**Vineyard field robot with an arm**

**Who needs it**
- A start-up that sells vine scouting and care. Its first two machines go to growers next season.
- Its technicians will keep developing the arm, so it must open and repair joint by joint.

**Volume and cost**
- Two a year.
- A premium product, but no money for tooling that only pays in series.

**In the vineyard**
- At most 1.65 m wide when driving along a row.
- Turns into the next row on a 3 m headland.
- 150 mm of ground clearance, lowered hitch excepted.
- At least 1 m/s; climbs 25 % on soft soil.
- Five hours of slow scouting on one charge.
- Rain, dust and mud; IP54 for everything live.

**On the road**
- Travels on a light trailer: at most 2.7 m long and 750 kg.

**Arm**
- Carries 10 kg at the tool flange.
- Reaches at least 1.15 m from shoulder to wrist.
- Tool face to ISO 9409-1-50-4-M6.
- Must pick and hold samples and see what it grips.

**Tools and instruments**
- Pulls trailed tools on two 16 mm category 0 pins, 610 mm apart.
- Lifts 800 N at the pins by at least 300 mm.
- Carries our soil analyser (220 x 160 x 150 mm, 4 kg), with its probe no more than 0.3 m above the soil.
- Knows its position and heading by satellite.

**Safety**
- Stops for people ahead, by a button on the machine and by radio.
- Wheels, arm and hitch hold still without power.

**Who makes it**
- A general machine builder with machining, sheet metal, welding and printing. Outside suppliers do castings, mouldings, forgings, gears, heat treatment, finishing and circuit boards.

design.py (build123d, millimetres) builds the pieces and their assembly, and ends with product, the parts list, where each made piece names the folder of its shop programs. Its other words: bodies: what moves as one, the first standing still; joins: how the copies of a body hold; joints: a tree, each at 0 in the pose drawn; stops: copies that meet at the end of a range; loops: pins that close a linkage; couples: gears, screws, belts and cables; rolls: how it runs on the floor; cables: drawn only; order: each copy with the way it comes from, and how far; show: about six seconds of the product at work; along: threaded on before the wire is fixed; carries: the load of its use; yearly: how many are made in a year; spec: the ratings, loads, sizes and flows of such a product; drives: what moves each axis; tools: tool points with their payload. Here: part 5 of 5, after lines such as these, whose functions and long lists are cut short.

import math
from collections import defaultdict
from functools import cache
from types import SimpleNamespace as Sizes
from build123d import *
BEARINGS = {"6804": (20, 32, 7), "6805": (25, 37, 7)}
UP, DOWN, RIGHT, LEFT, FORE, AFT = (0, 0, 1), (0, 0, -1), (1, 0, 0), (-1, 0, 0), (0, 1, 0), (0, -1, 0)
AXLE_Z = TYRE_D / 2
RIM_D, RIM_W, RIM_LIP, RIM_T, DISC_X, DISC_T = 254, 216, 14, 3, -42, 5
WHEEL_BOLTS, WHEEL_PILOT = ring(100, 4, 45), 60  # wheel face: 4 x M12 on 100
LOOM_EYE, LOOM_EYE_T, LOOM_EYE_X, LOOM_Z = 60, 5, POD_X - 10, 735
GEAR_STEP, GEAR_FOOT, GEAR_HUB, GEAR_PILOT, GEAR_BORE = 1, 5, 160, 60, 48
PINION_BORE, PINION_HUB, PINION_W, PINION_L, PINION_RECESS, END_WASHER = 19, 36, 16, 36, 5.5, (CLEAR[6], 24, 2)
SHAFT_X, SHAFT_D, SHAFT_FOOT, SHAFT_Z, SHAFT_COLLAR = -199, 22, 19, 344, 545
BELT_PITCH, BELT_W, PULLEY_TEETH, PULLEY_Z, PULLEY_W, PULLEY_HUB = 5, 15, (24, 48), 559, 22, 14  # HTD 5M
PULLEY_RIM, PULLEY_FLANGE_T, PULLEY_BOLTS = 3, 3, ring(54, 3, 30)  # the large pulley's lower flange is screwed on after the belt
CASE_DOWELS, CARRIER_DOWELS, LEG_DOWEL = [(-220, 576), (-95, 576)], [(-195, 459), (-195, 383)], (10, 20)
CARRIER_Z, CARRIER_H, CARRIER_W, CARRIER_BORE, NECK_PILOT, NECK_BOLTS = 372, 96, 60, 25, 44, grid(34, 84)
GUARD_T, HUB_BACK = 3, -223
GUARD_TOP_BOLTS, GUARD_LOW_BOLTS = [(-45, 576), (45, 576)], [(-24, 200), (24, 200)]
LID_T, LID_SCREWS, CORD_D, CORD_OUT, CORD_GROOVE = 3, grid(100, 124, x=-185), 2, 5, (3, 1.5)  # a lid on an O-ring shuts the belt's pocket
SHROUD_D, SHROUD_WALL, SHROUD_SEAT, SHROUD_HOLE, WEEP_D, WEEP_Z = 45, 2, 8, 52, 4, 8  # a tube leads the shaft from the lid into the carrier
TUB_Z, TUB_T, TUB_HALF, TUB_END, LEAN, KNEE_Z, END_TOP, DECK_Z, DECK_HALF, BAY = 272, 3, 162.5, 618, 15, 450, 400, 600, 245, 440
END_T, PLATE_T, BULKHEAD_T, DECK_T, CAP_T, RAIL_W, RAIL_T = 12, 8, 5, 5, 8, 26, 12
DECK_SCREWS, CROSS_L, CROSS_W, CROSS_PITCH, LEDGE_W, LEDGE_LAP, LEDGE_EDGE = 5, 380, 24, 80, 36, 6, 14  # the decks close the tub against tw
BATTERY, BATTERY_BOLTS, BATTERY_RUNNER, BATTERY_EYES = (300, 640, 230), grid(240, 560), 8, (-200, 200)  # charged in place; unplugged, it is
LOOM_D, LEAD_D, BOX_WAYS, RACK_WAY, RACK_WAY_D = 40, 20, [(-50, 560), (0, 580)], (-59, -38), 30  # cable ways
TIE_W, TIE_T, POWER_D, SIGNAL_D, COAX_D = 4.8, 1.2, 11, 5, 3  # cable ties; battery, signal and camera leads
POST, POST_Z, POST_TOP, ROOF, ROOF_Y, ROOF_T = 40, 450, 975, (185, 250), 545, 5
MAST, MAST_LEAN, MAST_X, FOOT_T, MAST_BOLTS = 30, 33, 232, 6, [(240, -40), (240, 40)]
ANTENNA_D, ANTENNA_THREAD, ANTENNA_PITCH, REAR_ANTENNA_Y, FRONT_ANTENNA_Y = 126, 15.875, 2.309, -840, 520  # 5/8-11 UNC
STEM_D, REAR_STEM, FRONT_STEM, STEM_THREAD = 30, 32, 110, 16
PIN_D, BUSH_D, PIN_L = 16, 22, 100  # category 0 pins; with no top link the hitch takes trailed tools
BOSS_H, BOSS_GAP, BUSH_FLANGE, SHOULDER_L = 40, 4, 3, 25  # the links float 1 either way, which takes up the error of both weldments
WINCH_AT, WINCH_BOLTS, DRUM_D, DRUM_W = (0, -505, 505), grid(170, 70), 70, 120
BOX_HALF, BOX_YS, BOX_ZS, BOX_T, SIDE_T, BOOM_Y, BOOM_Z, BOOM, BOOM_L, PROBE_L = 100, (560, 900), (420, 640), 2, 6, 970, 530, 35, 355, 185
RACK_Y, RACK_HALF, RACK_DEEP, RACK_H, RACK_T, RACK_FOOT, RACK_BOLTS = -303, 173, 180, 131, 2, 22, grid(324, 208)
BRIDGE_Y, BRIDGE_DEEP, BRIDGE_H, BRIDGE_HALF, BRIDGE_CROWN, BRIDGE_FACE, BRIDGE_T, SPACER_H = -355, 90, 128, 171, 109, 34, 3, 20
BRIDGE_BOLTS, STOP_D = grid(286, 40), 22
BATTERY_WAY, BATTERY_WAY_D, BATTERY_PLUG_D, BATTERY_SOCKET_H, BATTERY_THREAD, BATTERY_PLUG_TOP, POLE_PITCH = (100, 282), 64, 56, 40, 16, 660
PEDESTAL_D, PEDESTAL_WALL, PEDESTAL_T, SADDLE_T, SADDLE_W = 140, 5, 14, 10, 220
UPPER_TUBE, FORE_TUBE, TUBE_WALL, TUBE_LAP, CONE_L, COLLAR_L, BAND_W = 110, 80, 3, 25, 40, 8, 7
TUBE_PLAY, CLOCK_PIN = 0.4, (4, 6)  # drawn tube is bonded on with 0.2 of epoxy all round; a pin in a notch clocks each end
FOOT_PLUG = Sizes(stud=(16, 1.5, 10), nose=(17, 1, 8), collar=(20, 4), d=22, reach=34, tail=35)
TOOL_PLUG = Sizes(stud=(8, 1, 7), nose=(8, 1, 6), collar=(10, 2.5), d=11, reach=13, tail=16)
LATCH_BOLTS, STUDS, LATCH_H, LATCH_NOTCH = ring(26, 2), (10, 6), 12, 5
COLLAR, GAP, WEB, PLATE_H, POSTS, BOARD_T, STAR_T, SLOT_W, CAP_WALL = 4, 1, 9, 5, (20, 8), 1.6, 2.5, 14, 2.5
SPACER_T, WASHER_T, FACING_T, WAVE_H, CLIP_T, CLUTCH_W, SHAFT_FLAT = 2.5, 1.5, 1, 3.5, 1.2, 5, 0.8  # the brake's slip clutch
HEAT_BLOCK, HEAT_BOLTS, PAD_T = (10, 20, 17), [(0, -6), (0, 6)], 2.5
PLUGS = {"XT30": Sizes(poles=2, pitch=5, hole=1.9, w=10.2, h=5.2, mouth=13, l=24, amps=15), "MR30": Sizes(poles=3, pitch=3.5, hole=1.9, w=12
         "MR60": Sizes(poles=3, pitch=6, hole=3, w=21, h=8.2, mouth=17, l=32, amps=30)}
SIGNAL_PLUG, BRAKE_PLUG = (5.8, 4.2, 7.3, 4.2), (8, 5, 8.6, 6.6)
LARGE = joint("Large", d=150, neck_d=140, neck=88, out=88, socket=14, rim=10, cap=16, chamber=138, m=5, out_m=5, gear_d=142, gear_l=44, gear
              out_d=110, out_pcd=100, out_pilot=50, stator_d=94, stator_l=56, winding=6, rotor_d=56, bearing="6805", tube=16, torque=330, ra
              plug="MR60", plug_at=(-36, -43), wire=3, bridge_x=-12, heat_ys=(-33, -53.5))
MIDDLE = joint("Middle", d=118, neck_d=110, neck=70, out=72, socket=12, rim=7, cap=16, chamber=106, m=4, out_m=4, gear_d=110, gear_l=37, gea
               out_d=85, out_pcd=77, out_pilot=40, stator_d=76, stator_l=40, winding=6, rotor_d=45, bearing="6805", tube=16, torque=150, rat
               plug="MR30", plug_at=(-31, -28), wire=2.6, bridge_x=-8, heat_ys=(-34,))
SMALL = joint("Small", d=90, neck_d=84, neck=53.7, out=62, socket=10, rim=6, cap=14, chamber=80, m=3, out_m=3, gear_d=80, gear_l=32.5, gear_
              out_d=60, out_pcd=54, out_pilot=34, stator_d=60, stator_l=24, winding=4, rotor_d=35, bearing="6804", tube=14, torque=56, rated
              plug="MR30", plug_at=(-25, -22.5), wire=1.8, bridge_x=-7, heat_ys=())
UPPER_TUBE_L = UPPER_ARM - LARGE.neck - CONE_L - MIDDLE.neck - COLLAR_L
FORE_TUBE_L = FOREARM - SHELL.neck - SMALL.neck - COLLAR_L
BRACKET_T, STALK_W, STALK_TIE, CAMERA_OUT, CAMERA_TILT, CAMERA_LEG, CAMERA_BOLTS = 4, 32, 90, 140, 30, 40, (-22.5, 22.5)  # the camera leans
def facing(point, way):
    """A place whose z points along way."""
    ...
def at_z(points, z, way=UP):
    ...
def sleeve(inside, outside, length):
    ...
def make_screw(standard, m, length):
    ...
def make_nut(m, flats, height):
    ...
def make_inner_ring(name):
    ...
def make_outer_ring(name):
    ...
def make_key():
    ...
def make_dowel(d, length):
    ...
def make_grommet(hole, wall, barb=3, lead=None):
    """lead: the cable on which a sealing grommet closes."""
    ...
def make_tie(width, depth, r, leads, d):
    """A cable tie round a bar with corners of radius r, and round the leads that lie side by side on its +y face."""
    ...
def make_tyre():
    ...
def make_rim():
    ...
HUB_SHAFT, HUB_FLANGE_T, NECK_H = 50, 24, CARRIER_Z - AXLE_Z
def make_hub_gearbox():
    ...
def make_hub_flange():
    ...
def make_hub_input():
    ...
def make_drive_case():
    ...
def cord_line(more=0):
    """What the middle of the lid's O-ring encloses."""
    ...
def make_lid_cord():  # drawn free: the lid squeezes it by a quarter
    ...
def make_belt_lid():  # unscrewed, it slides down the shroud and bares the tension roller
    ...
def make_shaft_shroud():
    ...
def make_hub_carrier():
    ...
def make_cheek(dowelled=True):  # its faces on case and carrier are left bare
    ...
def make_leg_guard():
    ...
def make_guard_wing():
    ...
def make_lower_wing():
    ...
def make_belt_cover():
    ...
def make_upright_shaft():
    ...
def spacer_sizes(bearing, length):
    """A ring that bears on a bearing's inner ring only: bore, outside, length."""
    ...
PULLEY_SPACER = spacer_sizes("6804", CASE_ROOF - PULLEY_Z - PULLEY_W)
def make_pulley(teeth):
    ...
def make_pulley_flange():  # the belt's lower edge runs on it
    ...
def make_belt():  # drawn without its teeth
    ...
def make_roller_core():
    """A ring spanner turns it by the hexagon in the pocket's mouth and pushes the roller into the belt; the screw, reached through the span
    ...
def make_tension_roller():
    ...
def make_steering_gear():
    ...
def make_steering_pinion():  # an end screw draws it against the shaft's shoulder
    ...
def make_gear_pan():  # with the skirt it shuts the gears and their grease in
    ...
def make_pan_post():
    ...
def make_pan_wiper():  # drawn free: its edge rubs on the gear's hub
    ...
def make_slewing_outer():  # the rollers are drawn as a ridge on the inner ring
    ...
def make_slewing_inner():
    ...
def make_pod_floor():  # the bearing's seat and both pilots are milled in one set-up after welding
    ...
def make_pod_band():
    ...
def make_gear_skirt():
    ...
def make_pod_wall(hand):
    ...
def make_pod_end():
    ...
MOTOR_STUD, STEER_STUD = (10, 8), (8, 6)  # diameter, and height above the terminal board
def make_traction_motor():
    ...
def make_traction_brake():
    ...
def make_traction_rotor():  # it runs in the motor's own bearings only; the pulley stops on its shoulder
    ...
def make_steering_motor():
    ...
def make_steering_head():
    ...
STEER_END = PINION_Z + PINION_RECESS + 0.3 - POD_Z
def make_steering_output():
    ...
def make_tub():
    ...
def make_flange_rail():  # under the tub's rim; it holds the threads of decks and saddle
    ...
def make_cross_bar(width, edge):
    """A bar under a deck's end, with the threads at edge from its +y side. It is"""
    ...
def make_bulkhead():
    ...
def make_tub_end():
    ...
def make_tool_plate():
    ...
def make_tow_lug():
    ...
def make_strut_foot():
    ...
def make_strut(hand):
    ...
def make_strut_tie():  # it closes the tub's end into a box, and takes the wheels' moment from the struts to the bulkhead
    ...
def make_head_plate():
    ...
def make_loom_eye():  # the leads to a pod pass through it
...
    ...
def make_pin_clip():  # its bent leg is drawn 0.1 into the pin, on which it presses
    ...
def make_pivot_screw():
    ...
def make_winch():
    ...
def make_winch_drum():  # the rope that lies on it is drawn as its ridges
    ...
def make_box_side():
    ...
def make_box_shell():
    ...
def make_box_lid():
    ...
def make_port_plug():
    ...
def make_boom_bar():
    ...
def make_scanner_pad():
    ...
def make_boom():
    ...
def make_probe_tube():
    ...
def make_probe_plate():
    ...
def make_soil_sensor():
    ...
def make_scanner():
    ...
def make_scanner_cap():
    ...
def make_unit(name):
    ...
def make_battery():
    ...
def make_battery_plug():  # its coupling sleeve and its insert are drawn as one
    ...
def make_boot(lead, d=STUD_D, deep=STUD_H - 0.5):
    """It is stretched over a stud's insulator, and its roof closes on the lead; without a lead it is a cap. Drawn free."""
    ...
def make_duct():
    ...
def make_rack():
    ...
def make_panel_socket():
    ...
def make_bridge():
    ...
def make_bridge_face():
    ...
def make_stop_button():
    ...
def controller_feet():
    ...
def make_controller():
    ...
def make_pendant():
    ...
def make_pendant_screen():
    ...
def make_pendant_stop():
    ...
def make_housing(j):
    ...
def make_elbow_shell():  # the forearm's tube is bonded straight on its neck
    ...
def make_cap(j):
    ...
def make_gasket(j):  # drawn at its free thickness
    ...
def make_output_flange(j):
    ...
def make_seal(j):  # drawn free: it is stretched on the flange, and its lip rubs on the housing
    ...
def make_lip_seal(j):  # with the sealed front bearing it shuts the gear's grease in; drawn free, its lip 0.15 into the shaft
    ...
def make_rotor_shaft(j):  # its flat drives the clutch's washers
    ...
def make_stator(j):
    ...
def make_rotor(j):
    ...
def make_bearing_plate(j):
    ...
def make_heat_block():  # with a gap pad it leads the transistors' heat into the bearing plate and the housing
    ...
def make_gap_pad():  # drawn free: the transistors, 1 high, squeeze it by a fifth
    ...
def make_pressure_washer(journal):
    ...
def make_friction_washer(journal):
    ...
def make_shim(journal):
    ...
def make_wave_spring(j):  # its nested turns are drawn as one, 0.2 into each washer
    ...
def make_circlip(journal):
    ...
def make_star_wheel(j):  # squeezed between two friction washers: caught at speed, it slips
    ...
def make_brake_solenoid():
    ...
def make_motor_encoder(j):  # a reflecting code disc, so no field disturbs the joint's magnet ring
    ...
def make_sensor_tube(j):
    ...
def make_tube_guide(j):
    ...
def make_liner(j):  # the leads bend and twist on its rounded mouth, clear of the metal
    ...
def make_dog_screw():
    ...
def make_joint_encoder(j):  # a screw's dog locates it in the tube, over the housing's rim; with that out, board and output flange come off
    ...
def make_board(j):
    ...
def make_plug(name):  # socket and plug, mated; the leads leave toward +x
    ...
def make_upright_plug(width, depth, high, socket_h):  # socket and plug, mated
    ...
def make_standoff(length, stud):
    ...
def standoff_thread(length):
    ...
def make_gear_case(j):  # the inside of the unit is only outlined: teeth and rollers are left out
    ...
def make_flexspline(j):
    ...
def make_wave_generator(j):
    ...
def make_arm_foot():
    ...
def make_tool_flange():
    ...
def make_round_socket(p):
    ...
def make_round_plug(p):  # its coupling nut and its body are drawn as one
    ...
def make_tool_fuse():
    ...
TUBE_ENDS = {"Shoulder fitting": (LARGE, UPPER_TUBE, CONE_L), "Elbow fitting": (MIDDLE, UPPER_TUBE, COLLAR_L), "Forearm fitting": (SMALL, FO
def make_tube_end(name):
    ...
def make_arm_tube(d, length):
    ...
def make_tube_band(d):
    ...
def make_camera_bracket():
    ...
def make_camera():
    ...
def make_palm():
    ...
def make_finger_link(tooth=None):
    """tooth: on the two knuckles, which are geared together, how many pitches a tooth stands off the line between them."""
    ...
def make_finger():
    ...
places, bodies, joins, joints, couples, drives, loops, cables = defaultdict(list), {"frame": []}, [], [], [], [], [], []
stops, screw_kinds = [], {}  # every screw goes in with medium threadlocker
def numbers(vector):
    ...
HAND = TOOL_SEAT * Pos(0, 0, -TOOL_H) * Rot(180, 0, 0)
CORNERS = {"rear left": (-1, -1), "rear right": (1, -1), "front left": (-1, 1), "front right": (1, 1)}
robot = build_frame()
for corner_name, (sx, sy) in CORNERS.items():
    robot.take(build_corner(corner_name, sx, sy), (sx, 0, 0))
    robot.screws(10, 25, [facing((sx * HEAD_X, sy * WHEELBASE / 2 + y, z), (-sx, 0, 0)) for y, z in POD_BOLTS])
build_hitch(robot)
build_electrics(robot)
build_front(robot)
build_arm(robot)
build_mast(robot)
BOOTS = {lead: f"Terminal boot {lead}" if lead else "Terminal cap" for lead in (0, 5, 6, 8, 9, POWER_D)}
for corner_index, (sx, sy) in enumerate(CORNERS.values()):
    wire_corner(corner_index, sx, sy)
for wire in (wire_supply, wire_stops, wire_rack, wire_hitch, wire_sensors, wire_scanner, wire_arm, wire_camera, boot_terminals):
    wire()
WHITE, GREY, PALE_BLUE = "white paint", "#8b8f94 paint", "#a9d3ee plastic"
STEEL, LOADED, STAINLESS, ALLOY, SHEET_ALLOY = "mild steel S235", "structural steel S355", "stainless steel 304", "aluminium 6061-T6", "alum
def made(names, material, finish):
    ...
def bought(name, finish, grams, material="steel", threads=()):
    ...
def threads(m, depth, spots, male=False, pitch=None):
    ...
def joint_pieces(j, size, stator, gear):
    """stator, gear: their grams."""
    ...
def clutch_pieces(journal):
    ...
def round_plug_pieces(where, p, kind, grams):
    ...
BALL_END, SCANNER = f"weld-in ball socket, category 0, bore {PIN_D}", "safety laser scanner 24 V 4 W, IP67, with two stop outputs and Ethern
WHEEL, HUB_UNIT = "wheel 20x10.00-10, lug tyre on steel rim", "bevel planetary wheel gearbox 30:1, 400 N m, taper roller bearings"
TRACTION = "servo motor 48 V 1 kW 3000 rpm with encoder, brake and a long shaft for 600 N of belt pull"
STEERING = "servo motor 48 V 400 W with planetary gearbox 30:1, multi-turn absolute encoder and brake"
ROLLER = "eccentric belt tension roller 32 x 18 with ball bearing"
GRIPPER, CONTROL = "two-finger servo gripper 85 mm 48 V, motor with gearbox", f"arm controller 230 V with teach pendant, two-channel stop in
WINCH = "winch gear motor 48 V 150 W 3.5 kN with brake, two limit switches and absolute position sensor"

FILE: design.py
pieces = {
    **made(["Tub", "Bulkhead", "Tub end", "Tool plate", "Tow lug", "Strut foot", "Strut cap", "Gusset", "Pivot boss", "Antenna post", "Post roof", "Saddle", "Pedestal", "Pedestal top",
            "Mast foot", "Mast leg", "Shelf", "Crossbar", "Rope lug", "Flange rail", "Strut tie", "Box side", "Box shell", "Box lid", "Boom bar", "Boom", "Scanner pad", "Probe tube",
            "Probe plate", "Rack", "Bridge", "Bridge face", "Pod band", "Gear skirt", "Gear pan", "Pan post", "Pod wall A", "Pod wall B", "Leg guard", "Guard wing", "Lower wing", "Belt cover",
            "Cross rail", "Saddle ledge", "Loom eye", "Antenna foot"], STEEL, WHITE),
    **made(["Strut A", "Strut B", "Head plate", "Pod floor", "Pod end", "Cheek", "Plain cheek", "Hitch link", "Cradle"], LOADED, WHITE),
    **made(["Drive case", "Hub carrier"], ALLOY, WHITE), **made(["Rear deck", "Front deck"], SHEET_ALLOY, WHITE), **made(["Camera bracket"], SHEET_ALLOY, "black paint"),
    **made(["Belt lid", "Pulley flange"], SHEET_ALLOY, "aluminium"), **made(["Shaft shroud"], ALLOY, "aluminium"),
    **made(["Steering gear", "Upright shaft", "Pulley spacer"], "steel C45", "blackened steel"), **made(["Steering pinion"], "case-hardening steel 16MnCr5", "blackened steel"), **made(["Hitch pin"], "steel C45", "zinc steel"),
    **made(["Pivot bush"], "phosphor bronze", "bronze"), **made(["Elbow shell"], "aluminium A356", GREY),
    **made(["Arm foot", "Tool flange", "Upper tube", "Forearm tube", "Short stem", "Long stem", "Heat block", *TUBE_ENDS], ALLOY, "aluminium"),
    **joint_pieces(LARGE, 32, 1000, 3000), **joint_pieces(MIDDLE, 25, 520, 1350), **joint_pieces(SMALL, 17, 220, 600), **clutch_pieces(LARGE.journal), **clutch_pieces(SMALL.journal),
    "Tyre": bought(WHEEL, "black rubber", 9000, "rubber NR"), "Rim": bought(WHEEL, WHITE, 5200),
    "Hub gearbox": bought(HUB_UNIT, "#34363a paint", 8500, threads=threads(10, 20, [Pos(SHAFT_X + x, y, NECK_H) for x, y in NECK_BOLTS]) + threads(6, 16, [facing((HUB_BACK, y, z - AXLE_Z), LEFT) for y, z in GUARD_LOW_BOLTS])),
    "Hub flange": bought(HUB_UNIT, "blackened steel", 4200, threads=threads(12, HUB_FLANGE_T, at_z(WHEEL_BOLTS, DISC_X))), "Hub input": bought(HUB_UNIT, "steel", 280),
    "Traction motor": bought(TRACTION, "aluminium", 5600), "Traction rotor": bought(TRACTION, "steel", 2600), "Traction brake": bought(TRACTION, "black paint", 1000),
    "Steering motor": bought(STEERING, "black paint", 5200), "Steering head": bought(STEERING, "aluminium", 1100),
    "Steering output": bought(STEERING, "steel", 600, threads=threads(6, 16, at_z([(0, 0)], STEER_END, DOWN))), "End washer": bought("shaft end washer 24 x 6.6 x 2", "zinc steel", 7),
    "Slewing outer": bought("crossed roller bearing RU148, sealed", "steel", 2900), "Slewing inner": bought("crossed roller bearing RU148, sealed", "steel", 2000),
    **{name: bought(f"timing pulley HTD 5M, {teeth} teeth, {flanges}", "aluminium", 6 * teeth, "aluminium", threads(6, 8, [facing((0, 18, -PULLEY_HUB / 2), FORE)]) + threads(3, 10, at_z(bolts, PULLEY_FLANGE_T, DOWN)))
       for name, teeth, flanges, bolts in zip(("Small pulley", "Large pulley"), PULLEY_TEETH, ("two flanges", "one flange"), ([], PULLEY_BOLTS))},

    "Lid cord": bought(f"O-ring {cord_line().wire().length / math.pi - CORD_D:.0f} x {CORD_D}", "black rubber", 3, "rubber NBR"),
    "Hitch eye": bought(BALL_END, WHITE, 170, STEEL), "Hitch ball": bought(BALL_END, "zinc steel", 100),
    **round_plug_pieces("Foot", FOOT_PLUG, "M17, 2 poles for 26 A and a data pair", 50), **round_plug_pieces("Tool", TOOL_PLUG, "M8, 4 poles, 4 A", 8),
    "Tool fuse": bought("wire-in fuse 3 A 125 V", "#7a2a22 plastic", 0.6, "PA6 V0"),
    "Battery plug": bought("touch-proof two-pole battery plug 250 A, IP67, with screw coupling", "#e8761c plastic", 450, "PA6-GF30 V0", threads(BATTERY_PLUG_D, BATTERY_THREAD, [Pos()], True, 4)),
    **{name: bought(f"insulating terminal boot, for a {lead} mm lead" if lead else "insulating terminal cap", "red rubber", 1, "rubber EPDM") for lead, name in BOOTS.items()},
    "Traction boot": bought(f"insulating terminal boot for a {MOTOR_STUD[0]} mm stud and a 5 mm lead", "red rubber", 0.7, "rubber EPDM"),
    "Steering boot": bought(f"insulating terminal boot for a {STEER_STUD[0]} mm stud and a 5 mm lead", "red rubber", 0.4, "rubber EPDM"),
    "Belt": bought("timing belt HTD 585-5M-15", "black rubber", 35, "rubber CR"), "Key": bought("parallel key DIN 6885 6x6x20", "steel", 5),
    "Pan wiper": bought(f"sheet rubber ring {GEAR_HUB + 24} x {GEAR_HUB} x 1", "black rubber", 8, "rubber NBR"),
    "Roller core": bought(ROLLER, "zinc steel", 45), "Tension roller": bought(ROLLER, "steel", 60),
    "Pin clip": {**bought("R-clip 3 mm for 16 mm pins", "zinc steel", 8, "spring steel"), "flexible": True},
    "Rope bush": bought("fairlead bush 16 x 8, rounded bore", "stainless steel", 9, "stainless steel 316"), "Earth lug": bought("ring terminal M6, 4 mm2", "zinc steel", 2, "copper"),
    "Gripper": bought(GRIPPER, "black paint", 700, "aluminium"), **{f"Gripper knuckle {side}": bought(GRIPPER, "black paint", 40, "aluminium") for side in "AB"},
    "Gripper link": bought(GRIPPER, "black paint", 25, "aluminium"), "Gripper finger": bought(GRIPPER, "black paint", 45, "aluminium"),
    "Camera": bought("depth camera 12 V 2 W, power and data over one coaxial lead", "#3a3c40 paint", 75, "aluminium", threads(3, 6, at_z([(x, 0) for x in CAMERA_BOLTS], 0, DOWN))),
    "Brake solenoid": bought("pin solenoid 48 V 2 W, 4 mm stroke, sprung out", "zinc steel", 20), "Gap pad": bought(f"insulating thermal gap pad 6 W/mK, {PAD_T} mm", "#8fa3b5 rubber", 1, "silicone"),
    **{f"Plug {name}": bought(f"{name} board socket with its plug, {plug.amps} A, {2 * plug.amps} A peak", "yellow plastic", plug.w // 3, "PA6 V0") for name, plug in PLUGS.items()},
    "Dog screw": bought("set screw with dog point ISO 4028 M3x5, with locking patch", "blackened steel", 0.2, threads=threads(3, 3.5, [Pos()], True)),
    "Signal plug": bought("JST GH two-way board socket with its plug", "white plastic", 0.3, "PA6 V0"),
    "Brake plug": bought("JST PH two-way board socket with its plug, 100 V, 2 A", "white plastic", 0.5, "PA6 V0"),
    **{name: bought(f"hexagon standoff M3x{length}, male and female", "brass", 1 + length // 9, "brass", threads(3, stud, [Pos()], True) + threads(3, standoff_thread(length), [Pos(0, 0, length)]))
       for name, length, stud in zip(("Long standoff", "Short standoff"), POSTS, STUDS)},
    "Upper tube band": bought("rubber band 110 mm", "black rubber", 8, "rubber EPDM"), "Forearm tube band": bought("rubber band 80 mm", "black rubber", 6, "rubber EPDM"),
    "Winch": bought(WINCH, WHITE, 4600, threads=threads(8, 14, [facing((x, -BAY - WINCH_AT[1], z), FORE) for x, z in WINCH_BOLTS])), "Winch drum": bought(WINCH, "zinc steel", 1900),
    "Pivot screw": bought(f"shoulder screw {PIN_D} x {SHOULDER_L}, M12", "zinc steel", 90, threads=threads(12, 14, [Pos()], True)),
    "Battery": bought("LiFePO4 battery 48 V 150 Ah, IP67, with protection board, 250 A fuse, thermistors, touch-proof socket and lifting eyes", "#2b2d31 paint", 74000,
                      threads=threads(8, 20, at_z(BATTERY_BOLTS, 0, DOWN)) + threads(BATTERY_PLUG_D, BATTERY_THREAD, at_z([BATTERY_WAY], BATTERY[2] + BATTERY_SOCKET_H), pitch=4)),
    "Arm controller": bought(CONTROL, "#8e9296 paint", 17000, threads=threads(8, 16, at_z(controller_feet(), 0, DOWN))), "Pendant": bought(CONTROL, "#9fbfd6 plastic", 1300, "PC-ABS"),
    "Pendant screen": bought(CONTROL, "#3c3e42 plastic", 180, "glass"), "Pendant stop": bought(CONTROL, "red plastic", 20, "PA6"),
    "Servo drive": bought("servo drive 48 V 60 A peak, CAN, with brake output and safe torque off, IP67 with sealed plugs", "#26282c paint", 450, "aluminium"),
    "Contactor": bought("sealed contactor 48 V 250 A with precharge, coil 24 V, IP67", "black plastic", 480, "PA6-GF30 V0"), "Main fuse": bought("fuse 200 A in a sealed holder, IP67", "#7a2a22 plastic", 160, "PA6-GF30 V0"),
    "Control fuse": bought("fuses 20 A and 50 A in a sealed two-way holder, IP67", "black plastic", 70, "PA6-GF30 V0"), "Charging socket": bought("charging socket 48 V with cap and 40 A fuse, IP67 with sealed plugs", "#8e9296 plastic", 70, "PC V0"),
    "Safety relay": bought("safety relay 24 V, two-channel inputs for stops and scanner, instant and delayed contacts, IP67 with sealed plugs", "yellow plastic", 350, "PA6 V0"), "Distributor": bought("enclosed two-pole busbar block 250 A with 12 fused outlets, IP67", "white plastic", 900, "PA6-GF30 V0"),
    "Computer": bought("fanless computer 24 V 120 W with powered Ethernet and coaxial camera input", "#c9cbce paint", 2600, "aluminium"), "Converter": bought("DC converter 48 V to 24 V 500 W, IP67 with sealed plugs", "aluminium", 800, "aluminium"),
    "Isolator": bought("sealed battery isolator switch 250 A, IP67", "red plastic", 300, "PA6-GF30 V0"), "Vehicle controller": bought("vehicle controller 24 V 10 W, CAN, IP67 with sealed plugs", "#2b2d31 paint", 450, "aluminium"),
    "Winch drive": bought("motor drive 48 V 10 A, CAN, with brake output, limit switch inputs and safe torque off, IP67 with sealed plugs", "#26282c paint", 220, "aluminium"),
    "Remote stop": bought("radio emergency stop receiver 24 V 1 W, two channels", "#b4b6b8 plastic", 60, "ASA"),
    "Inverter": bought("sealed inverter IP67, 48 V to 230 V 1500 W, with cable glands, fuse and residual current breaker", "#d9dadc paint", 4000, "aluminium"), "Inertial unit": bought("inertial unit 24 V 1 W", "#f0581e paint", 60, "aluminium"),
    "Router": bought("Wi-Fi router 5 W with powered Ethernet in and out, IP67 with sealed plugs", "black paint", 380, "aluminium"), "Receiver": bought("RTK satellite receiver 24 V 4 W, two antennas", "#8e9296 paint", 700, "aluminium"),
    "Radio": bought("radio modem 24 V 5 W with whip antenna", "white plastic", 420, "ASA"), "Whip": bought("radio modem 24 V 5 W with whip antenna", "black rubber", 15, "TPU"),
    "Patch antenna": bought("Wi-Fi patch antenna", "black plastic", 20, "ASA"), "Soil analyser": bought("soil spectrometer 24 V 20 W", "#d9dadc paint", 4000, "aluminium"),
    "Soil sensor": bought("spectrometer probe head", "white plastic", 250, "ASA"),
    "Scanner": bought(SCANNER, "black plastic", 220, "PC"), "Scanner cap": bought(SCANNER, "#f2b01e plastic", 20, "PC"),
    "Antenna base": bought("satellite antenna, 5/8-11 mount", "#45474b paint", 330, "aluminium", threads(ANTENNA_THREAD, 19, at_z([(0, 0)], 0, DOWN), pitch=ANTENNA_PITCH)),
    "Antenna dome": bought("satellite antenna, 5/8-11 mount", "white plastic", 70, "ASA"),
    "Panel socket": bought("heavy-duty panel socket, 10 poles", "#4a4d52 paint", 70, "aluminium"), "Spacer": bought("nylon spacer 12 x 5.3 x 20", "black plastic", 2, "PA6"),
    "Stop button": bought("emergency stop button 22 mm, two contacts", "#a3161c plastic", 50, "PA6", threads(STOP_D, 14, [Pos()], True, 1.5)),
    "Stop button nut": bought("ring nut M22x1.5", "black plastic", 3, "PA6", threads(STOP_D, 6, [Pos(0, 0, 6)], pitch=1.5)),
    "Box grommet": bought("grommet 20 mm, groove 2", "black rubber", 2, "rubber EPDM"),
    "Rack grommet": bought("grommet 30 mm, groove 2", "black rubber", 3, "rubber EPDM"),
    **{name: bought(f"sealing grommet {hole} mm, groove {wall}, closing on {d} mm", "black rubber", hole // 6, "rubber EPDM")
       for name, hole, wall, d in (("Deck grommet", BATTERY_WAY_D, DECK_T, BATTERY_PLUG_D), ("Signal grommet", LEAD_D, DECK_T, SIGNAL_D), ("Shroud grommet", SHROUD_HOLE, LID_T, SHROUD_D))},
    "Loom grommet": bought("grommet 40 mm, groove 5", "black rubber", 5, "rubber EPDM"), "Port plug": bought("push-in plug 30 mm", "#a4cf3a rubber", 25, "TPE"),
    "Cable duct": bought("slotted cable duct 50 x 35", "#8e9296 plastic", 60, "PVC"),
    **{f"{name} tie": {**bought("cable tie 4.8 mm, UV-proof", colour, 2, "PA6"), "flexible": True} for colour, names in (("black plastic", ("Mast", "Post", "Forearm", "Stalk")), ("#b4b6b8 plastic", ("Base", "Upper"))) for name in names},
    **{f"Nut M{m}": {"bought": f"ISO4032 M{m}"} for m in (3, 4, 5, 6)}, "Dowel": {"bought": "ISO2338 8x20"}, "Pin handle": {"bought": "ISO2338 6x50"},
    **{name: {"bought": f"ISO2338 {d}x{length}"} for name, (d, length) in (("Leg dowel", LEG_DOWEL), ("Clock pin", CLOCK_PIN))},
    **{f"Bearing {size} {side}": {"bought": f"BEARING {size}"} for size in BEARINGS for side in ("inner", "outer")},
    **{name: {"bought": f"{standard} M{m}x{length}"} for name, (standard, m, length) in screw_kinds.items()},
}
pieces["Short stem"]["threads"] = threads(ANTENNA_THREAD, STEM_THREAD - 4, [Pos(0, 0, REAR_STEM + STEM_THREAD)], True, ANTENNA_PITCH)
pieces["Long stem"]["threads"] = threads(ANTENNA_THREAD, STEM_THREAD - 4, [Pos(0, 0, FRONT_STEM + STEM_THREAD)], True, ANTENNA_PITCH)


def copies(piece, shape):
    return [place * shape for place in places[piece]]


def screw_copies(piece):
    return copies(piece, make_screw(*screw_kinds[piece]))


if __name__ == "__main__":
    assembly = Compound(children=[
        *copies("Tub", make_tub()),  # Tub
        *copies("Flange rail", make_flange_rail()),  # Flange rail
        *copies("Strut foot", make_strut_foot()),  # Strut foot
        *copies("Strut B", make_strut(-1)),  # Strut B
        *copies("Strut cap", make_strut_cap()),  # Strut cap
        *copies("Gusset", make_gusset()),  # Gusset
        *copies("Head plate", make_head_plate()),  # Head plate
        *copies("Loom eye", make_loom_eye()),  # Loom eye
        *copies("Strut A", make_strut(1)),  # Strut A
        *copies("Bulkhead", make_bulkhead()),  # Bulkhead
        *copies("Cross rail", make_cross_bar(CROSS_W, CROSS_W / 2)),  # Cross rail
        *copies("Strut tie", make_strut_tie()),  # Strut tie
        *copies("Tub end", make_tub_end()),  # Tub end
        *copies("Pivot boss", make_pivot_boss()),  # Pivot boss
        *copies("Antenna post", make_antenna_post()),  # Antenna post
        *copies("Post roof", make_post_roof()),  # Post roof
        *copies("Loom grommet", make_grommet(LOOM_D, LOOM_EYE_T)),  # Loom grommet
        *copies("Pod floor", make_pod_floor()),  # Pod floor
        *copies("Pod end", make_pod_end()),  # Pod end
        *copies("Pod wall A", make_pod_wall(1)),  # Pod wall A
        *copies("Pod wall B", make_pod_wall(-1)),  # Pod wall B
        *copies("Pod band", make_pod_band()),  # Pod band
        *copies("Slewing outer", make_slewing_outer()),  # Slewing outer
        *copies("Slewing inner", make_slewing_inner()),  # Slewing inner
        *copies("Steering gear", make_steering_gear()),  # Steering gear
        *copies("Gear pan", make_gear_pan()),  # Gear pan
        *copies("Gear skirt", make_gear_skirt()),  # Gear skirt
        *copies("Pan post", make_pan_post()),  # Pan post
        *copies("Pan wiper", make_pan_wiper()),  # Pan wiper
        *copies("Drive case", make_drive_case()),  # Drive case
        *copies("Upright shaft", make_upright_shaft()),  # Upright shaft
        *copies("Key", make_key()),  # Key
        *copies("Large pulley", make_pulley(PULLEY_TEETH[1])),  # Large pulley
        *copies("Pulley spacer", sleeve(*PULLEY_SPACER)),  # Pulley spacer
        *copies("Bearing 6804 inner", make_inner_ring("6804")),  # Bearing 6804 inner
        *copies("Bearing 6804 outer", make_outer_ring("6804")),  # Bearing 6804 outer
        *copies("Leg dowel", make_dowel(*LEG_DOWEL)),  # Leg dowel
        *copies("Traction motor", make_traction_motor()),  # Traction motor
        *copies("Traction rotor", make_traction_rotor()),  # Traction rotor
        *copies("Traction brake", make_traction_brake()),  # Traction brake
        *copies("Small pulley", make_pulley(PULLEY_TEETH[0])),  # Small pulley
        *copies("Belt", make_belt()),  # Belt
        *copies("Tension roller", make_tension_roller()),  # Tension roller
        *copies("Roller core", make_roller_core()),  # Roller core
        *copies("Pulley flange", make_pulley_flange()),  # Pulley flange
        *copies("Lid cord", make_lid_cord()),  # Lid cord
        *copies("Belt lid", make_belt_lid()),  # Belt lid
        *copies("Shroud grommet", make_grommet(SHROUD_HOLE, LID_T, 1, SHROUD_D)),  # Shroud grommet
        *copies("Shaft shroud", make_shaft_shroud()),  # Shaft shroud
        *copies("Hub flange", make_hub_flange()),  # Hub flange
        *copies("Hub input", make_hub_input()),  # Hub input
        *copies("Hub gearbox", make_hub_gearbox()),  # Hub gearbox
        *copies("Hub carrier", make_hub_carrier()),  # Hub carrier
        *copies("Cheek", make_cheek()),  # Cheek
        *copies("Plain cheek", make_cheek(dowelled=False)),  # Plain cheek
        *copies("Belt cover", make_belt_cover()),  # Belt cover
        *copies("Leg guard", make_leg_guard()),  # Leg guard
        *copies("Guard wing", make_guard_wing()),  # Guard wing
        *copies("Lower wing", make_lower_wing()),  # Lower wing
        *copies("Steering motor", make_steering_motor()),  # Steering motor
        *copies("Steering output", make_steering_output()),  # Steering output
        *copies("Steering head", make_steering_head()),  # Steering head
        *copies("Steering pinion", make_steering_pinion()),  # Steering pinion
        *copies("End washer", sleeve(*END_WASHER)),  # End washer
        *copies("Tyre", make_tyre()),  # Tyre
        *copies("Rim", make_rim()),  # Rim
        *copies("Tool plate", make_tool_plate()),  # Tool plate
        *copies("Tow lug", make_tow_lug()),  # Tow lug
        *copies("Crossbar", make_crossbar()),  # Crossbar
        *copies("Rope lug", make_rope_lug()),  # Rope lug
        *copies("Hitch link", make_hitch_link()),  # Hitch link
        *copies("Hitch eye", make_hitch_eye()),  # Hitch eye
        *copies("Hitch ball", make_hitch_ball()),  # Hitch ball
        *copies("Pivot bush", make_pivot_bush()),  # Pivot bush
        *copies("Rope bush", make_rope_bush()),  # Rope bush
        *copies("Pivot screw", make_pivot_screw()),  # Pivot screw
        *copies("Hitch pin", make_hitch_pin()),  # Hitch pin
        *copies("Pin handle", make_dowel(6, 50)),  # Pin handle
        *copies("Pin clip", make_pin_clip()),  # Pin clip
        *copies("Winch", make_winch()),  # Winch
        *copies("Winch drum", make_winch_drum()),  # Winch drum
        *copies("Cradle", make_cradle()),  # Cradle
        *copies("Battery", make_battery()),  # Battery
        *copies("Saddle", make_saddle()),  # Saddle
        *copies("Saddle ledge", make_cross_bar(LEDGE_W, LEDGE_EDGE)),  # Saddle ledge
        *copies("Pedestal", make_pedestal()),  # Pedestal
        *copies("Pedestal top", make_pedestal_top()),  # Pedestal top
        *copies("Dowel", make_dowel(8, 20)),  # Dowel
        *copies("Cable duct", make_duct()),  # Cable duct
        *copies("Earth lug", make_earth_lug()),  # Earth lug
        *copies("Inverter", make_unit("Inverter")),  # Inverter
        *copies("Arm controller", make_controller()),  # Arm controller
        *copies("Pendant", make_pendant()),  # Pendant
        *copies("Pendant screen", make_pendant_screen()),  # Pendant screen
        *copies("Pendant stop", make_pendant_stop()),  # Pendant stop
        *copies("Rear deck", make_rear_deck()),  # Rear deck
        *copies("Signal grommet", make_grommet(LEAD_D, DECK_T, 1, SIGNAL_D)),  # Signal grommet
        *copies("Servo drive", make_unit("Servo drive")),  # Servo drive
        *copies("Computer", make_unit("Computer")),  # Computer
        *copies("Winch drive", make_unit("Winch drive")),  # Winch drive
        *copies("Safety relay", make_unit("Safety relay")),  # Safety relay
        *copies("Front deck", make_front_deck()),  # Front deck
        *copies("Deck grommet", make_grommet(BATTERY_WAY_D, DECK_T, 1, BATTERY_PLUG_D)),  # Deck grommet
        *copies("Isolator", make_unit("Isolator")),  # Isolator
        *copies("Main fuse", make_unit("Main fuse")),  # Main fuse
        *copies("Control fuse", make_unit("Control fuse")),  # Control fuse
        *copies("Charging socket", make_unit("Charging socket")),  # Charging socket
        *copies("Contactor", make_unit("Contactor")),  # Contactor
        *copies("Distributor", make_unit("Distributor")),  # Distributor
        *copies("Converter", make_unit("Converter")),  # Converter
        *copies("Vehicle controller", make_unit("Vehicle controller")),  # Vehicle controller
        *copies("Battery plug", make_battery_plug()),  # Battery plug
        *copies("Terminal cap", make_boot(0)),  # Terminal cap
        *copies("Terminal boot 5", make_boot(5)),  # Terminal boot 5
        *copies("Terminal boot 6", make_boot(6)),  # Terminal boot 6
        *copies("Terminal boot 8", make_boot(8)),  # Terminal boot 8
        *copies("Terminal boot 9", make_boot(9)),  # Terminal boot 9
        *copies("Terminal boot 11", make_boot(POWER_D)),  # Terminal boot 11
        *copies("Traction boot", make_boot(5, *MOTOR_STUD)),  # Traction boot
        *copies("Steering boot", make_boot(5, *STEER_STUD)),  # Steering boot
        *copies("Rack", make_rack()),  # Rack
        *copies("Nut M4", make_nut(4, 7, 3.2)),  # Nut M4
        *copies("Rack grommet", make_grommet(RACK_WAY_D, RACK_T)),  # Rack grommet
        *copies("Panel socket", make_panel_socket()),  # Panel socket
        *copies("Nut M3", make_nut(3, 5.5, 2.4)),  # Nut M3
        *copies("Inertial unit", make_unit("Inertial unit")),  # Inertial unit
        *copies("Router", make_unit("Router")),  # Router
        *copies("Bridge", make_bridge()),  # Bridge
        *copies("Nut M5", make_nut(5, 8, 4.7)),  # Nut M5
        *copies("Bridge face", make_bridge_face()),  # Bridge face
        *copies("Remote stop", make_unit("Remote stop")),  # Remote stop
        *copies("Stop button", make_stop_button()),  # Stop button
        *copies("Stop button nut", make_nut(STOP_D, 27, 6)),  # Stop button nut
        *copies("Spacer", sleeve(5.3, 12, SPACER_H)),  # Spacer
        *copies("Box shell", make_box_shell()),  # Box shell
        *copies("Boom bar", make_boom_bar()),  # Boom bar
        *copies("Box side", make_box_side()),  # Box side
        *copies("Boom", make_boom()),  # Boom
        *copies("Scanner pad", make_scanner_pad()),  # Scanner pad
        *copies("Probe tube", make_probe_tube()),  # Probe tube
        *copies("Probe plate", make_probe_plate()),  # Probe plate
        *copies("Box grommet", make_grommet(LEAD_D, BOX_T)),  # Box grommet
        *copies("Scanner", make_scanner()),  # Scanner
        *copies("Scanner cap", make_scanner_cap()),  # Scanner cap
        *copies("Soil sensor", make_soil_sensor()),  # Soil sensor
        *copies("Soil analyser", make_unit("Soil analyser")),  # Soil analyser
        *copies("Box lid", make_box_lid()),  # Box lid
        *copies("Port plug", make_port_plug()),  # Port plug
        *copies("Post tie", make_tie(POST, POST, 4.5, 2, SIGNAL_D)),  # Post tie
        *copies("Arm foot", make_arm_foot()),  # Arm foot
        *copies("Foot socket", make_round_socket(FOOT_PLUG)),  # Foot socket
        *copies("Foot plug", make_round_plug(FOOT_PLUG)),  # Foot plug
        *copies("Base tie", make_tie(PEDESTAL_D, PEDESTAL_D, PEDESTAL_D / 2, 1, COAX_D)),  # Base tie
        *copies("Large housing", make_housing(LARGE)),  # Large housing
        *copies("Large stator", make_stator(LARGE)),  # Large stator
        *copies("Large rotor shaft", make_rotor_shaft(LARGE)),  # Large rotor shaft
        *copies("Large rotor", make_rotor(LARGE)),  # Large rotor
        *copies("Bearing 6805 inner", make_inner_ring("6805")),  # Bearing 6805 inner
        *copies("Bearing 6805 outer", make_outer_ring("6805")),  # Bearing 6805 outer
        *copies("Large bearing plate", make_bearing_plate(LARGE)),  # Large bearing plate
        *copies("Heat block", make_heat_block()),  # Heat block
        *copies("Gap pad", make_gap_pad()),  # Gap pad
        *copies("Long standoff", make_standoff(POSTS[0], STUDS[0])),  # Long standoff
        *copies("Clutch spacer 25", sleeve(*spacer_sizes("6805", SPACER_T))),  # Clutch spacer 25
        *copies("Pressure washer 25", make_pressure_washer(25)),  # Pressure washer 25
        *copies("Friction washer 25", make_friction_washer(25)),  # Friction washer 25
        *copies("Large star wheel", make_star_wheel(LARGE)),  # Large star wheel
        *copies("Large wave spring", make_wave_spring(LARGE)),  # Large wave spring
        *copies("Shim 25", make_shim(25)),  # Shim 25
        *copies("Circlip 25", make_circlip(25)),  # Circlip 25
        *copies("Brake solenoid", make_brake_solenoid()),  # Brake solenoid
        *copies("Large motor encoder", make_motor_encoder(LARGE)),  # Large motor encoder
        *copies("Large wave generator", make_wave_generator(LARGE)),  # Large wave generator
        *copies("Large flexspline", make_flexspline(LARGE)),  # Large flexspline
        *copies("Large gear case", make_gear_case(LARGE)),  # Large gear case
        *copies("Large output flange", make_output_flange(LARGE)),  # Large output flange
        *copies("Large sensor tube", make_sensor_tube(LARGE)),  # Large sensor tube
        *copies("Lip seal 24", make_lip_seal(LARGE)),  # Lip seal 24
        *copies("Tube guide 15", make_tube_guide(LARGE)),  # Tube guide 15
        *copies("Liner 12", make_liner(LARGE)),  # Liner 12
        *copies("Large seal", make_seal(LARGE)),  # Large seal
        *copies("Large board", make_board(LARGE)),  # Large board
        *copies("Plug XT30", make_plug("XT30")),  # Plug XT30
        *copies("Plug MR60", make_plug("MR60")),  # Plug MR60
        *copies("Signal plug", make_upright_plug(*SIGNAL_PLUG)),  # Signal plug
        *copies("Brake plug", make_upright_plug(*BRAKE_PLUG)),  # Brake plug
        *copies("Large joint encoder", make_joint_encoder(LARGE)),  # Large joint encoder
        *copies("Large gasket", make_gasket(LARGE)),  # Large gasket
        *copies("Short standoff", make_standoff(POSTS[1], STUDS[1])),  # Short standoff
        *copies("Large cap", make_cap(LARGE)),  # Large cap
        *copies("Shoulder fitting", make_tube_end("Shoulder fitting")),  # Shoulder fitting
        *copies("Clock pin", make_dowel(*CLOCK_PIN)),  # Clock pin
        *copies("Upper tube", make_arm_tube(UPPER_TUBE, UPPER_TUBE_L)),  # Upper tube
        *copies("Upper tube band", make_tube_band(UPPER_TUBE)),  # Upper tube band
        *copies("Upper tie", make_tie(UPPER_TUBE, UPPER_TUBE, UPPER_TUBE / 2, 1, COAX_D)),  # Upper tie
        *copies("Elbow fitting", make_tube_end("Elbow fitting")),  # Elbow fitting
        *copies("Middle housing", make_housing(MIDDLE)),  # Middle housing
        *copies("Middle stator", make_stator(MIDDLE)),  # Middle stator
        *copies("Middle rotor shaft", make_rotor_shaft(MIDDLE)),  # Middle rotor shaft
        *copies("Middle rotor", make_rotor(MIDDLE)),  # Middle rotor
        *copies("Middle bearing plate", make_bearing_plate(MIDDLE)),  # Middle bearing plate
        *copies("Middle star wheel", make_star_wheel(MIDDLE)),  # Middle star wheel
        *copies("Middle wave spring", make_wave_spring(MIDDLE)),  # Middle wave spring
        *copies("Middle motor encoder", make_motor_encoder(MIDDLE)),  # Middle motor encoder
        *copies("Middle wave generator", make_wave_generator(MIDDLE)),  # Middle wave generator
        *copies("Middle flexspline", make_flexspline(MIDDLE)),  # Middle flexspline
        *copies("Middle gear case", make_gear_case(MIDDLE)),  # Middle gear case
        *copies("Middle output flange", make_output_flange(MIDDLE)),  # Middle output flange
        *copies("Middle sensor tube", make_sensor_tube(MIDDLE)),  # Middle sensor tube
        *copies("Middle seal", make_seal(MIDDLE)),  # Middle seal
        *copies("Middle board", make_board(MIDDLE)),  # Middle board
        *copies("Plug MR30", make_plug("MR30")),  # Plug MR30
        *copies("Middle joint encoder", make_joint_encoder(MIDDLE)),  # Middle joint encoder
        *copies("Middle gasket", make_gasket(MIDDLE)),  # Middle gasket
        *copies("Middle cap", make_cap(MIDDLE)),  # Middle cap
        *copies("Elbow shell", make_elbow_shell()),  # Elbow shell
        *copies("Forearm tube", make_arm_tube(FORE_TUBE, FORE_TUBE_L)),  # Forearm tube
        *copies("Forearm tube band", make_tube_band(FORE_TUBE)),  # Forearm tube band
        *copies("Forearm fitting", make_tube_end("Forearm fitting")),  # Forearm fitting
        *copies("Forearm tie", make_tie(FORE_TUBE, FORE_TUBE, FORE_TUBE / 2, 1, COAX_D)),  # Forearm tie
        *copies("Small housing", make_housing(SMALL)),  # Small housing
        *copies("Small stator", make_stator(SMALL)),  # Small stator
        *copies("Small rotor shaft", make_rotor_shaft(SMALL)),  # Small rotor shaft
        *copies("Small rotor", make_rotor(SMALL)),  # Small rotor
        *copies("Small bearing plate", make_bearing_plate(SMALL)),  # Small bearing plate
        *copies("Clutch spacer 20", sleeve(*spacer_sizes("6804", SPACER_T))),  # Clutch spacer 20
        *copies("Pressure washer 20", make_pressure_washer(20)),  # Pressure washer 20
        *copies("Friction washer 20", make_friction_washer(20)),  # Friction washer 20
        *copies("Small star wheel", make_star_wheel(SMALL)),  # Small star wheel
        *copies("Small wave spring", make_wave_spring(SMALL)),  # Small wave spring
        *copies("Shim 20", make_shim(20)),  # Shim 20
        *copies("Circlip 20", make_circlip(20)),  # Circlip 20
        *copies("Small motor encoder", make_motor_encoder(SMALL)),  # Small motor encoder
        *copies("Small wave generator", make_wave_generator(SMALL)),  # Small wave generator
        *copies("Small flexspline", make_flexspline(SMALL)),  # Small flexspline
        *copies("Small gear case", make_gear_case(SMALL)),  # Small gear case
        *copies("Small output flange", make_output_flange(SMALL)),  # Small output flange
        *copies("Small sensor tube", make_sensor_tube(SMALL)),  # Small sensor tube
        *copies("Lip seal 19", make_lip_seal(SMALL)),  # Lip seal 19
        *copies("Tube guide 13", make_tube_guide(SMALL)),  # Tube guide 13
        *copies("Liner 10", make_liner(SMALL)),  # Liner 10
        *copies("Small seal", make_seal(SMALL)),  # Small seal
        *copies("Small board", make_board(SMALL)),  # Small board
        *copies("Small joint encoder", make_joint_encoder(SMALL)),  # Small joint encoder
        *copies("Small gasket", make_gasket(SMALL)),  # Small gasket
        *copies("Small cap", make_cap(SMALL)),  # Small cap
        *copies("Tool flange", make_tool_flange()),  # Tool flange
        *copies("Tool fuse", make_tool_fuse()),  # Tool fuse
        *copies("Tool socket", make_round_socket(TOOL_PLUG)),  # Tool socket
        *copies("Tool plug", make_round_plug(TOOL_PLUG)),  # Tool plug
        *copies("Camera bracket", make_camera_bracket()),  # Camera bracket
        *copies("Stalk tie", make_tie(STALK_W, BRACKET_T, 0.2, 1, COAX_D)),  # Stalk tie
        *copies("Camera", make_camera()),  # Camera
        *copies("Gripper", make_palm()),  # Gripper
        *copies("Gripper knuckle A", make_finger_link(0)),  # Gripper knuckle A
        *copies("Gripper link", make_finger_link()),  # Gripper link
        *copies("Gripper finger", make_finger()),  # Gripper finger
        *copies("Gripper knuckle B", make_finger_link(0.5)),  # Gripper knuckle B
        *copies("Shelf", make_shelf()),  # Shelf
        *copies("Mast leg", make_mast_leg()),  # Mast leg
        *copies("Mast foot", make_mast_foot()),  # Mast foot
        *copies("Radio", make_unit("Radio")),  # Radio
        *copies("Whip", make_whip()),  # Whip
        *copies("Receiver", make_unit("Receiver")),  # Receiver
        *copies("Antenna foot", make_antenna_foot()),  # Antenna foot
        *copies("Short stem", make_antenna_stem(REAR_STEM)),  # Short stem
        *copies("Antenna base", make_antenna_base()),  # Antenna base
        *copies("Antenna dome", make_antenna_dome()),  # Antenna dome
        *copies("Nut M6", make_nut(6, 10, 5.2)),  # Nut M6
        *copies("Mast tie", make_tie(MAST, MAST, 3, 2, SIGNAL_D)),  # Mast tie
        *copies("Patch antenna", make_unit("Patch antenna")),  # Patch antenna
        *copies("Long stem", make_antenna_stem(FRONT_STEM)),  # Long stem
        *screw_copies("Countersunk screw M3x10"),  # Countersunk screw M3x10

        *screw_copies("Countersunk screw M4x12"),  # Countersunk screw M4x12
        *screw_copies("Countersunk screw M4x16"),  # Countersunk screw M4x16
        *screw_copies("Countersunk screw M5x16"),  # Countersunk screw M5x16
        *screw_copies("Countersunk screw M6x20"),  # Countersunk screw M6x20
        *screw_copies("Countersunk screw M6x25"),  # Countersunk screw M6x25
        *screw_copies("Countersunk screw M8x20"),  # Countersunk screw M8x20
        *screw_copies("Bolt M12x20"),  # Bolt M12x20
        *screw_copies("Bolt M12x25"),  # Bolt M12x25
        *copies("Dog screw", make_dog_screw()),  # Dog screw
        *screw_copies("Set screw M6x8"),  # Set screw M6x8
        *screw_copies("Screw M3x8"),  # Screw M3x8
        *screw_copies("Screw M3x10"),  # Screw M3x10
        *screw_copies("Screw M3x12"),  # Screw M3x12
        *screw_copies("Screw M3x25"),  # Screw M3x25
        *screw_copies("Screw M4x8"),  # Screw M4x8
        *screw_copies("Screw M4x10"),  # Screw M4x10
        *screw_copies("Screw M4x16"),  # Screw M4x16
        *screw_copies("Screw M4x30"),  # Screw M4x30
        *screw_copies("Screw M5x16"),  # Screw M5x16
        *screw_copies("Screw M5x30"),  # Screw M5x30
        *screw_copies("Screw M5x40"),  # Screw M5x40
        *screw_copies("Screw M6x10"),  # Screw M6x10
        *screw_copies("Screw M6x20"),  # Screw M6x20
        *screw_copies("Screw M6x30"),  # Screw M6x30
        *screw_copies("Screw M8x12"),  # Screw M8x12
        *screw_copies("Screw M8x16"),  # Screw M8x16
        *screw_copies("Screw M8x20"),  # Screw M8x20
        *screw_copies("Screw M8x25"),  # Screw M8x25
        *screw_copies("Screw M8x50"),  # Screw M8x50
        *screw_copies("Screw M10x20"),  # Screw M10x20
        *screw_copies("Screw M10x25"),  # Screw M10x25
        *screw_copies("Screw M10x110"),  # Screw M10x110
        *screw_copies("Screw M12x20"),  # Screw M12x20
        *screw_copies("Button screw M5x10"),  # Button screw M5x10
        *screw_copies("Button screw M6x12"),  # Button screw M6x12
        *screw_copies("Button screw M6x16"),  # Button screw M6x16
        *screw_copies("Button screw M8x20"),  # Button screw M8x20
        *screw_copies("Button screw M8x35"),  # Button screw M8x35
    ])

product = {
    "name": "Vineyard field robot with arm",
    "yearly": 2,
    "pieces": pieces,
    "bodies": bodies,
    "joins": joins,
    "joints": joints,
    "stops": stops,
    "loops": loops,
    "couples": couples,
    "drives": drives,
    "tools": [{"on": "Tool flange-1", "at": numbers(HAND.position), "payload_kg": 10}],  # the arm's rating at its flange; the gripper itself holds 5 kg
    "rolls": {"along": [0, 1, 0], "wheels": [[f"wheel {name}", f"Tyre-{k + 1}"] for k, name in enumerate(CORNERS)]},
    "carries": [{"on": ["Hitch eye-1", "Hitch eye-2"], "newtons": 800}],
    "cables": cables,
    "order": robot.steps,
    "show": [{"move": {"roll": 450, "hitch": 30}, "seconds": 1.5},
             {"move": {"base": -18, "shoulder": -58, "elbow": 70, "wrist 1": 25, "wrist 2": -15}, "seconds": 1.5},
             {"move": {"grip": -46, "wrist 3": 90}, "seconds": 0.8},
             {"move": {"base": 40, "shoulder": -25, "elbow": 25, "wrist 1": 0, "wrist 2": 30, "hitch": 0}, "seconds": 1.2},
             {"move": {"grip": 0, **{f"steer {name}": 45 * sx * sy for name, (sx, sy) in CORNERS.items()}}, "seconds": 1.2}],
    "spec": {"grams": 600000, "volts": 48, "mates": [["Tool flange-1", "PCD 50"], ["Arm foot-1", "PCD 170"]]},
}
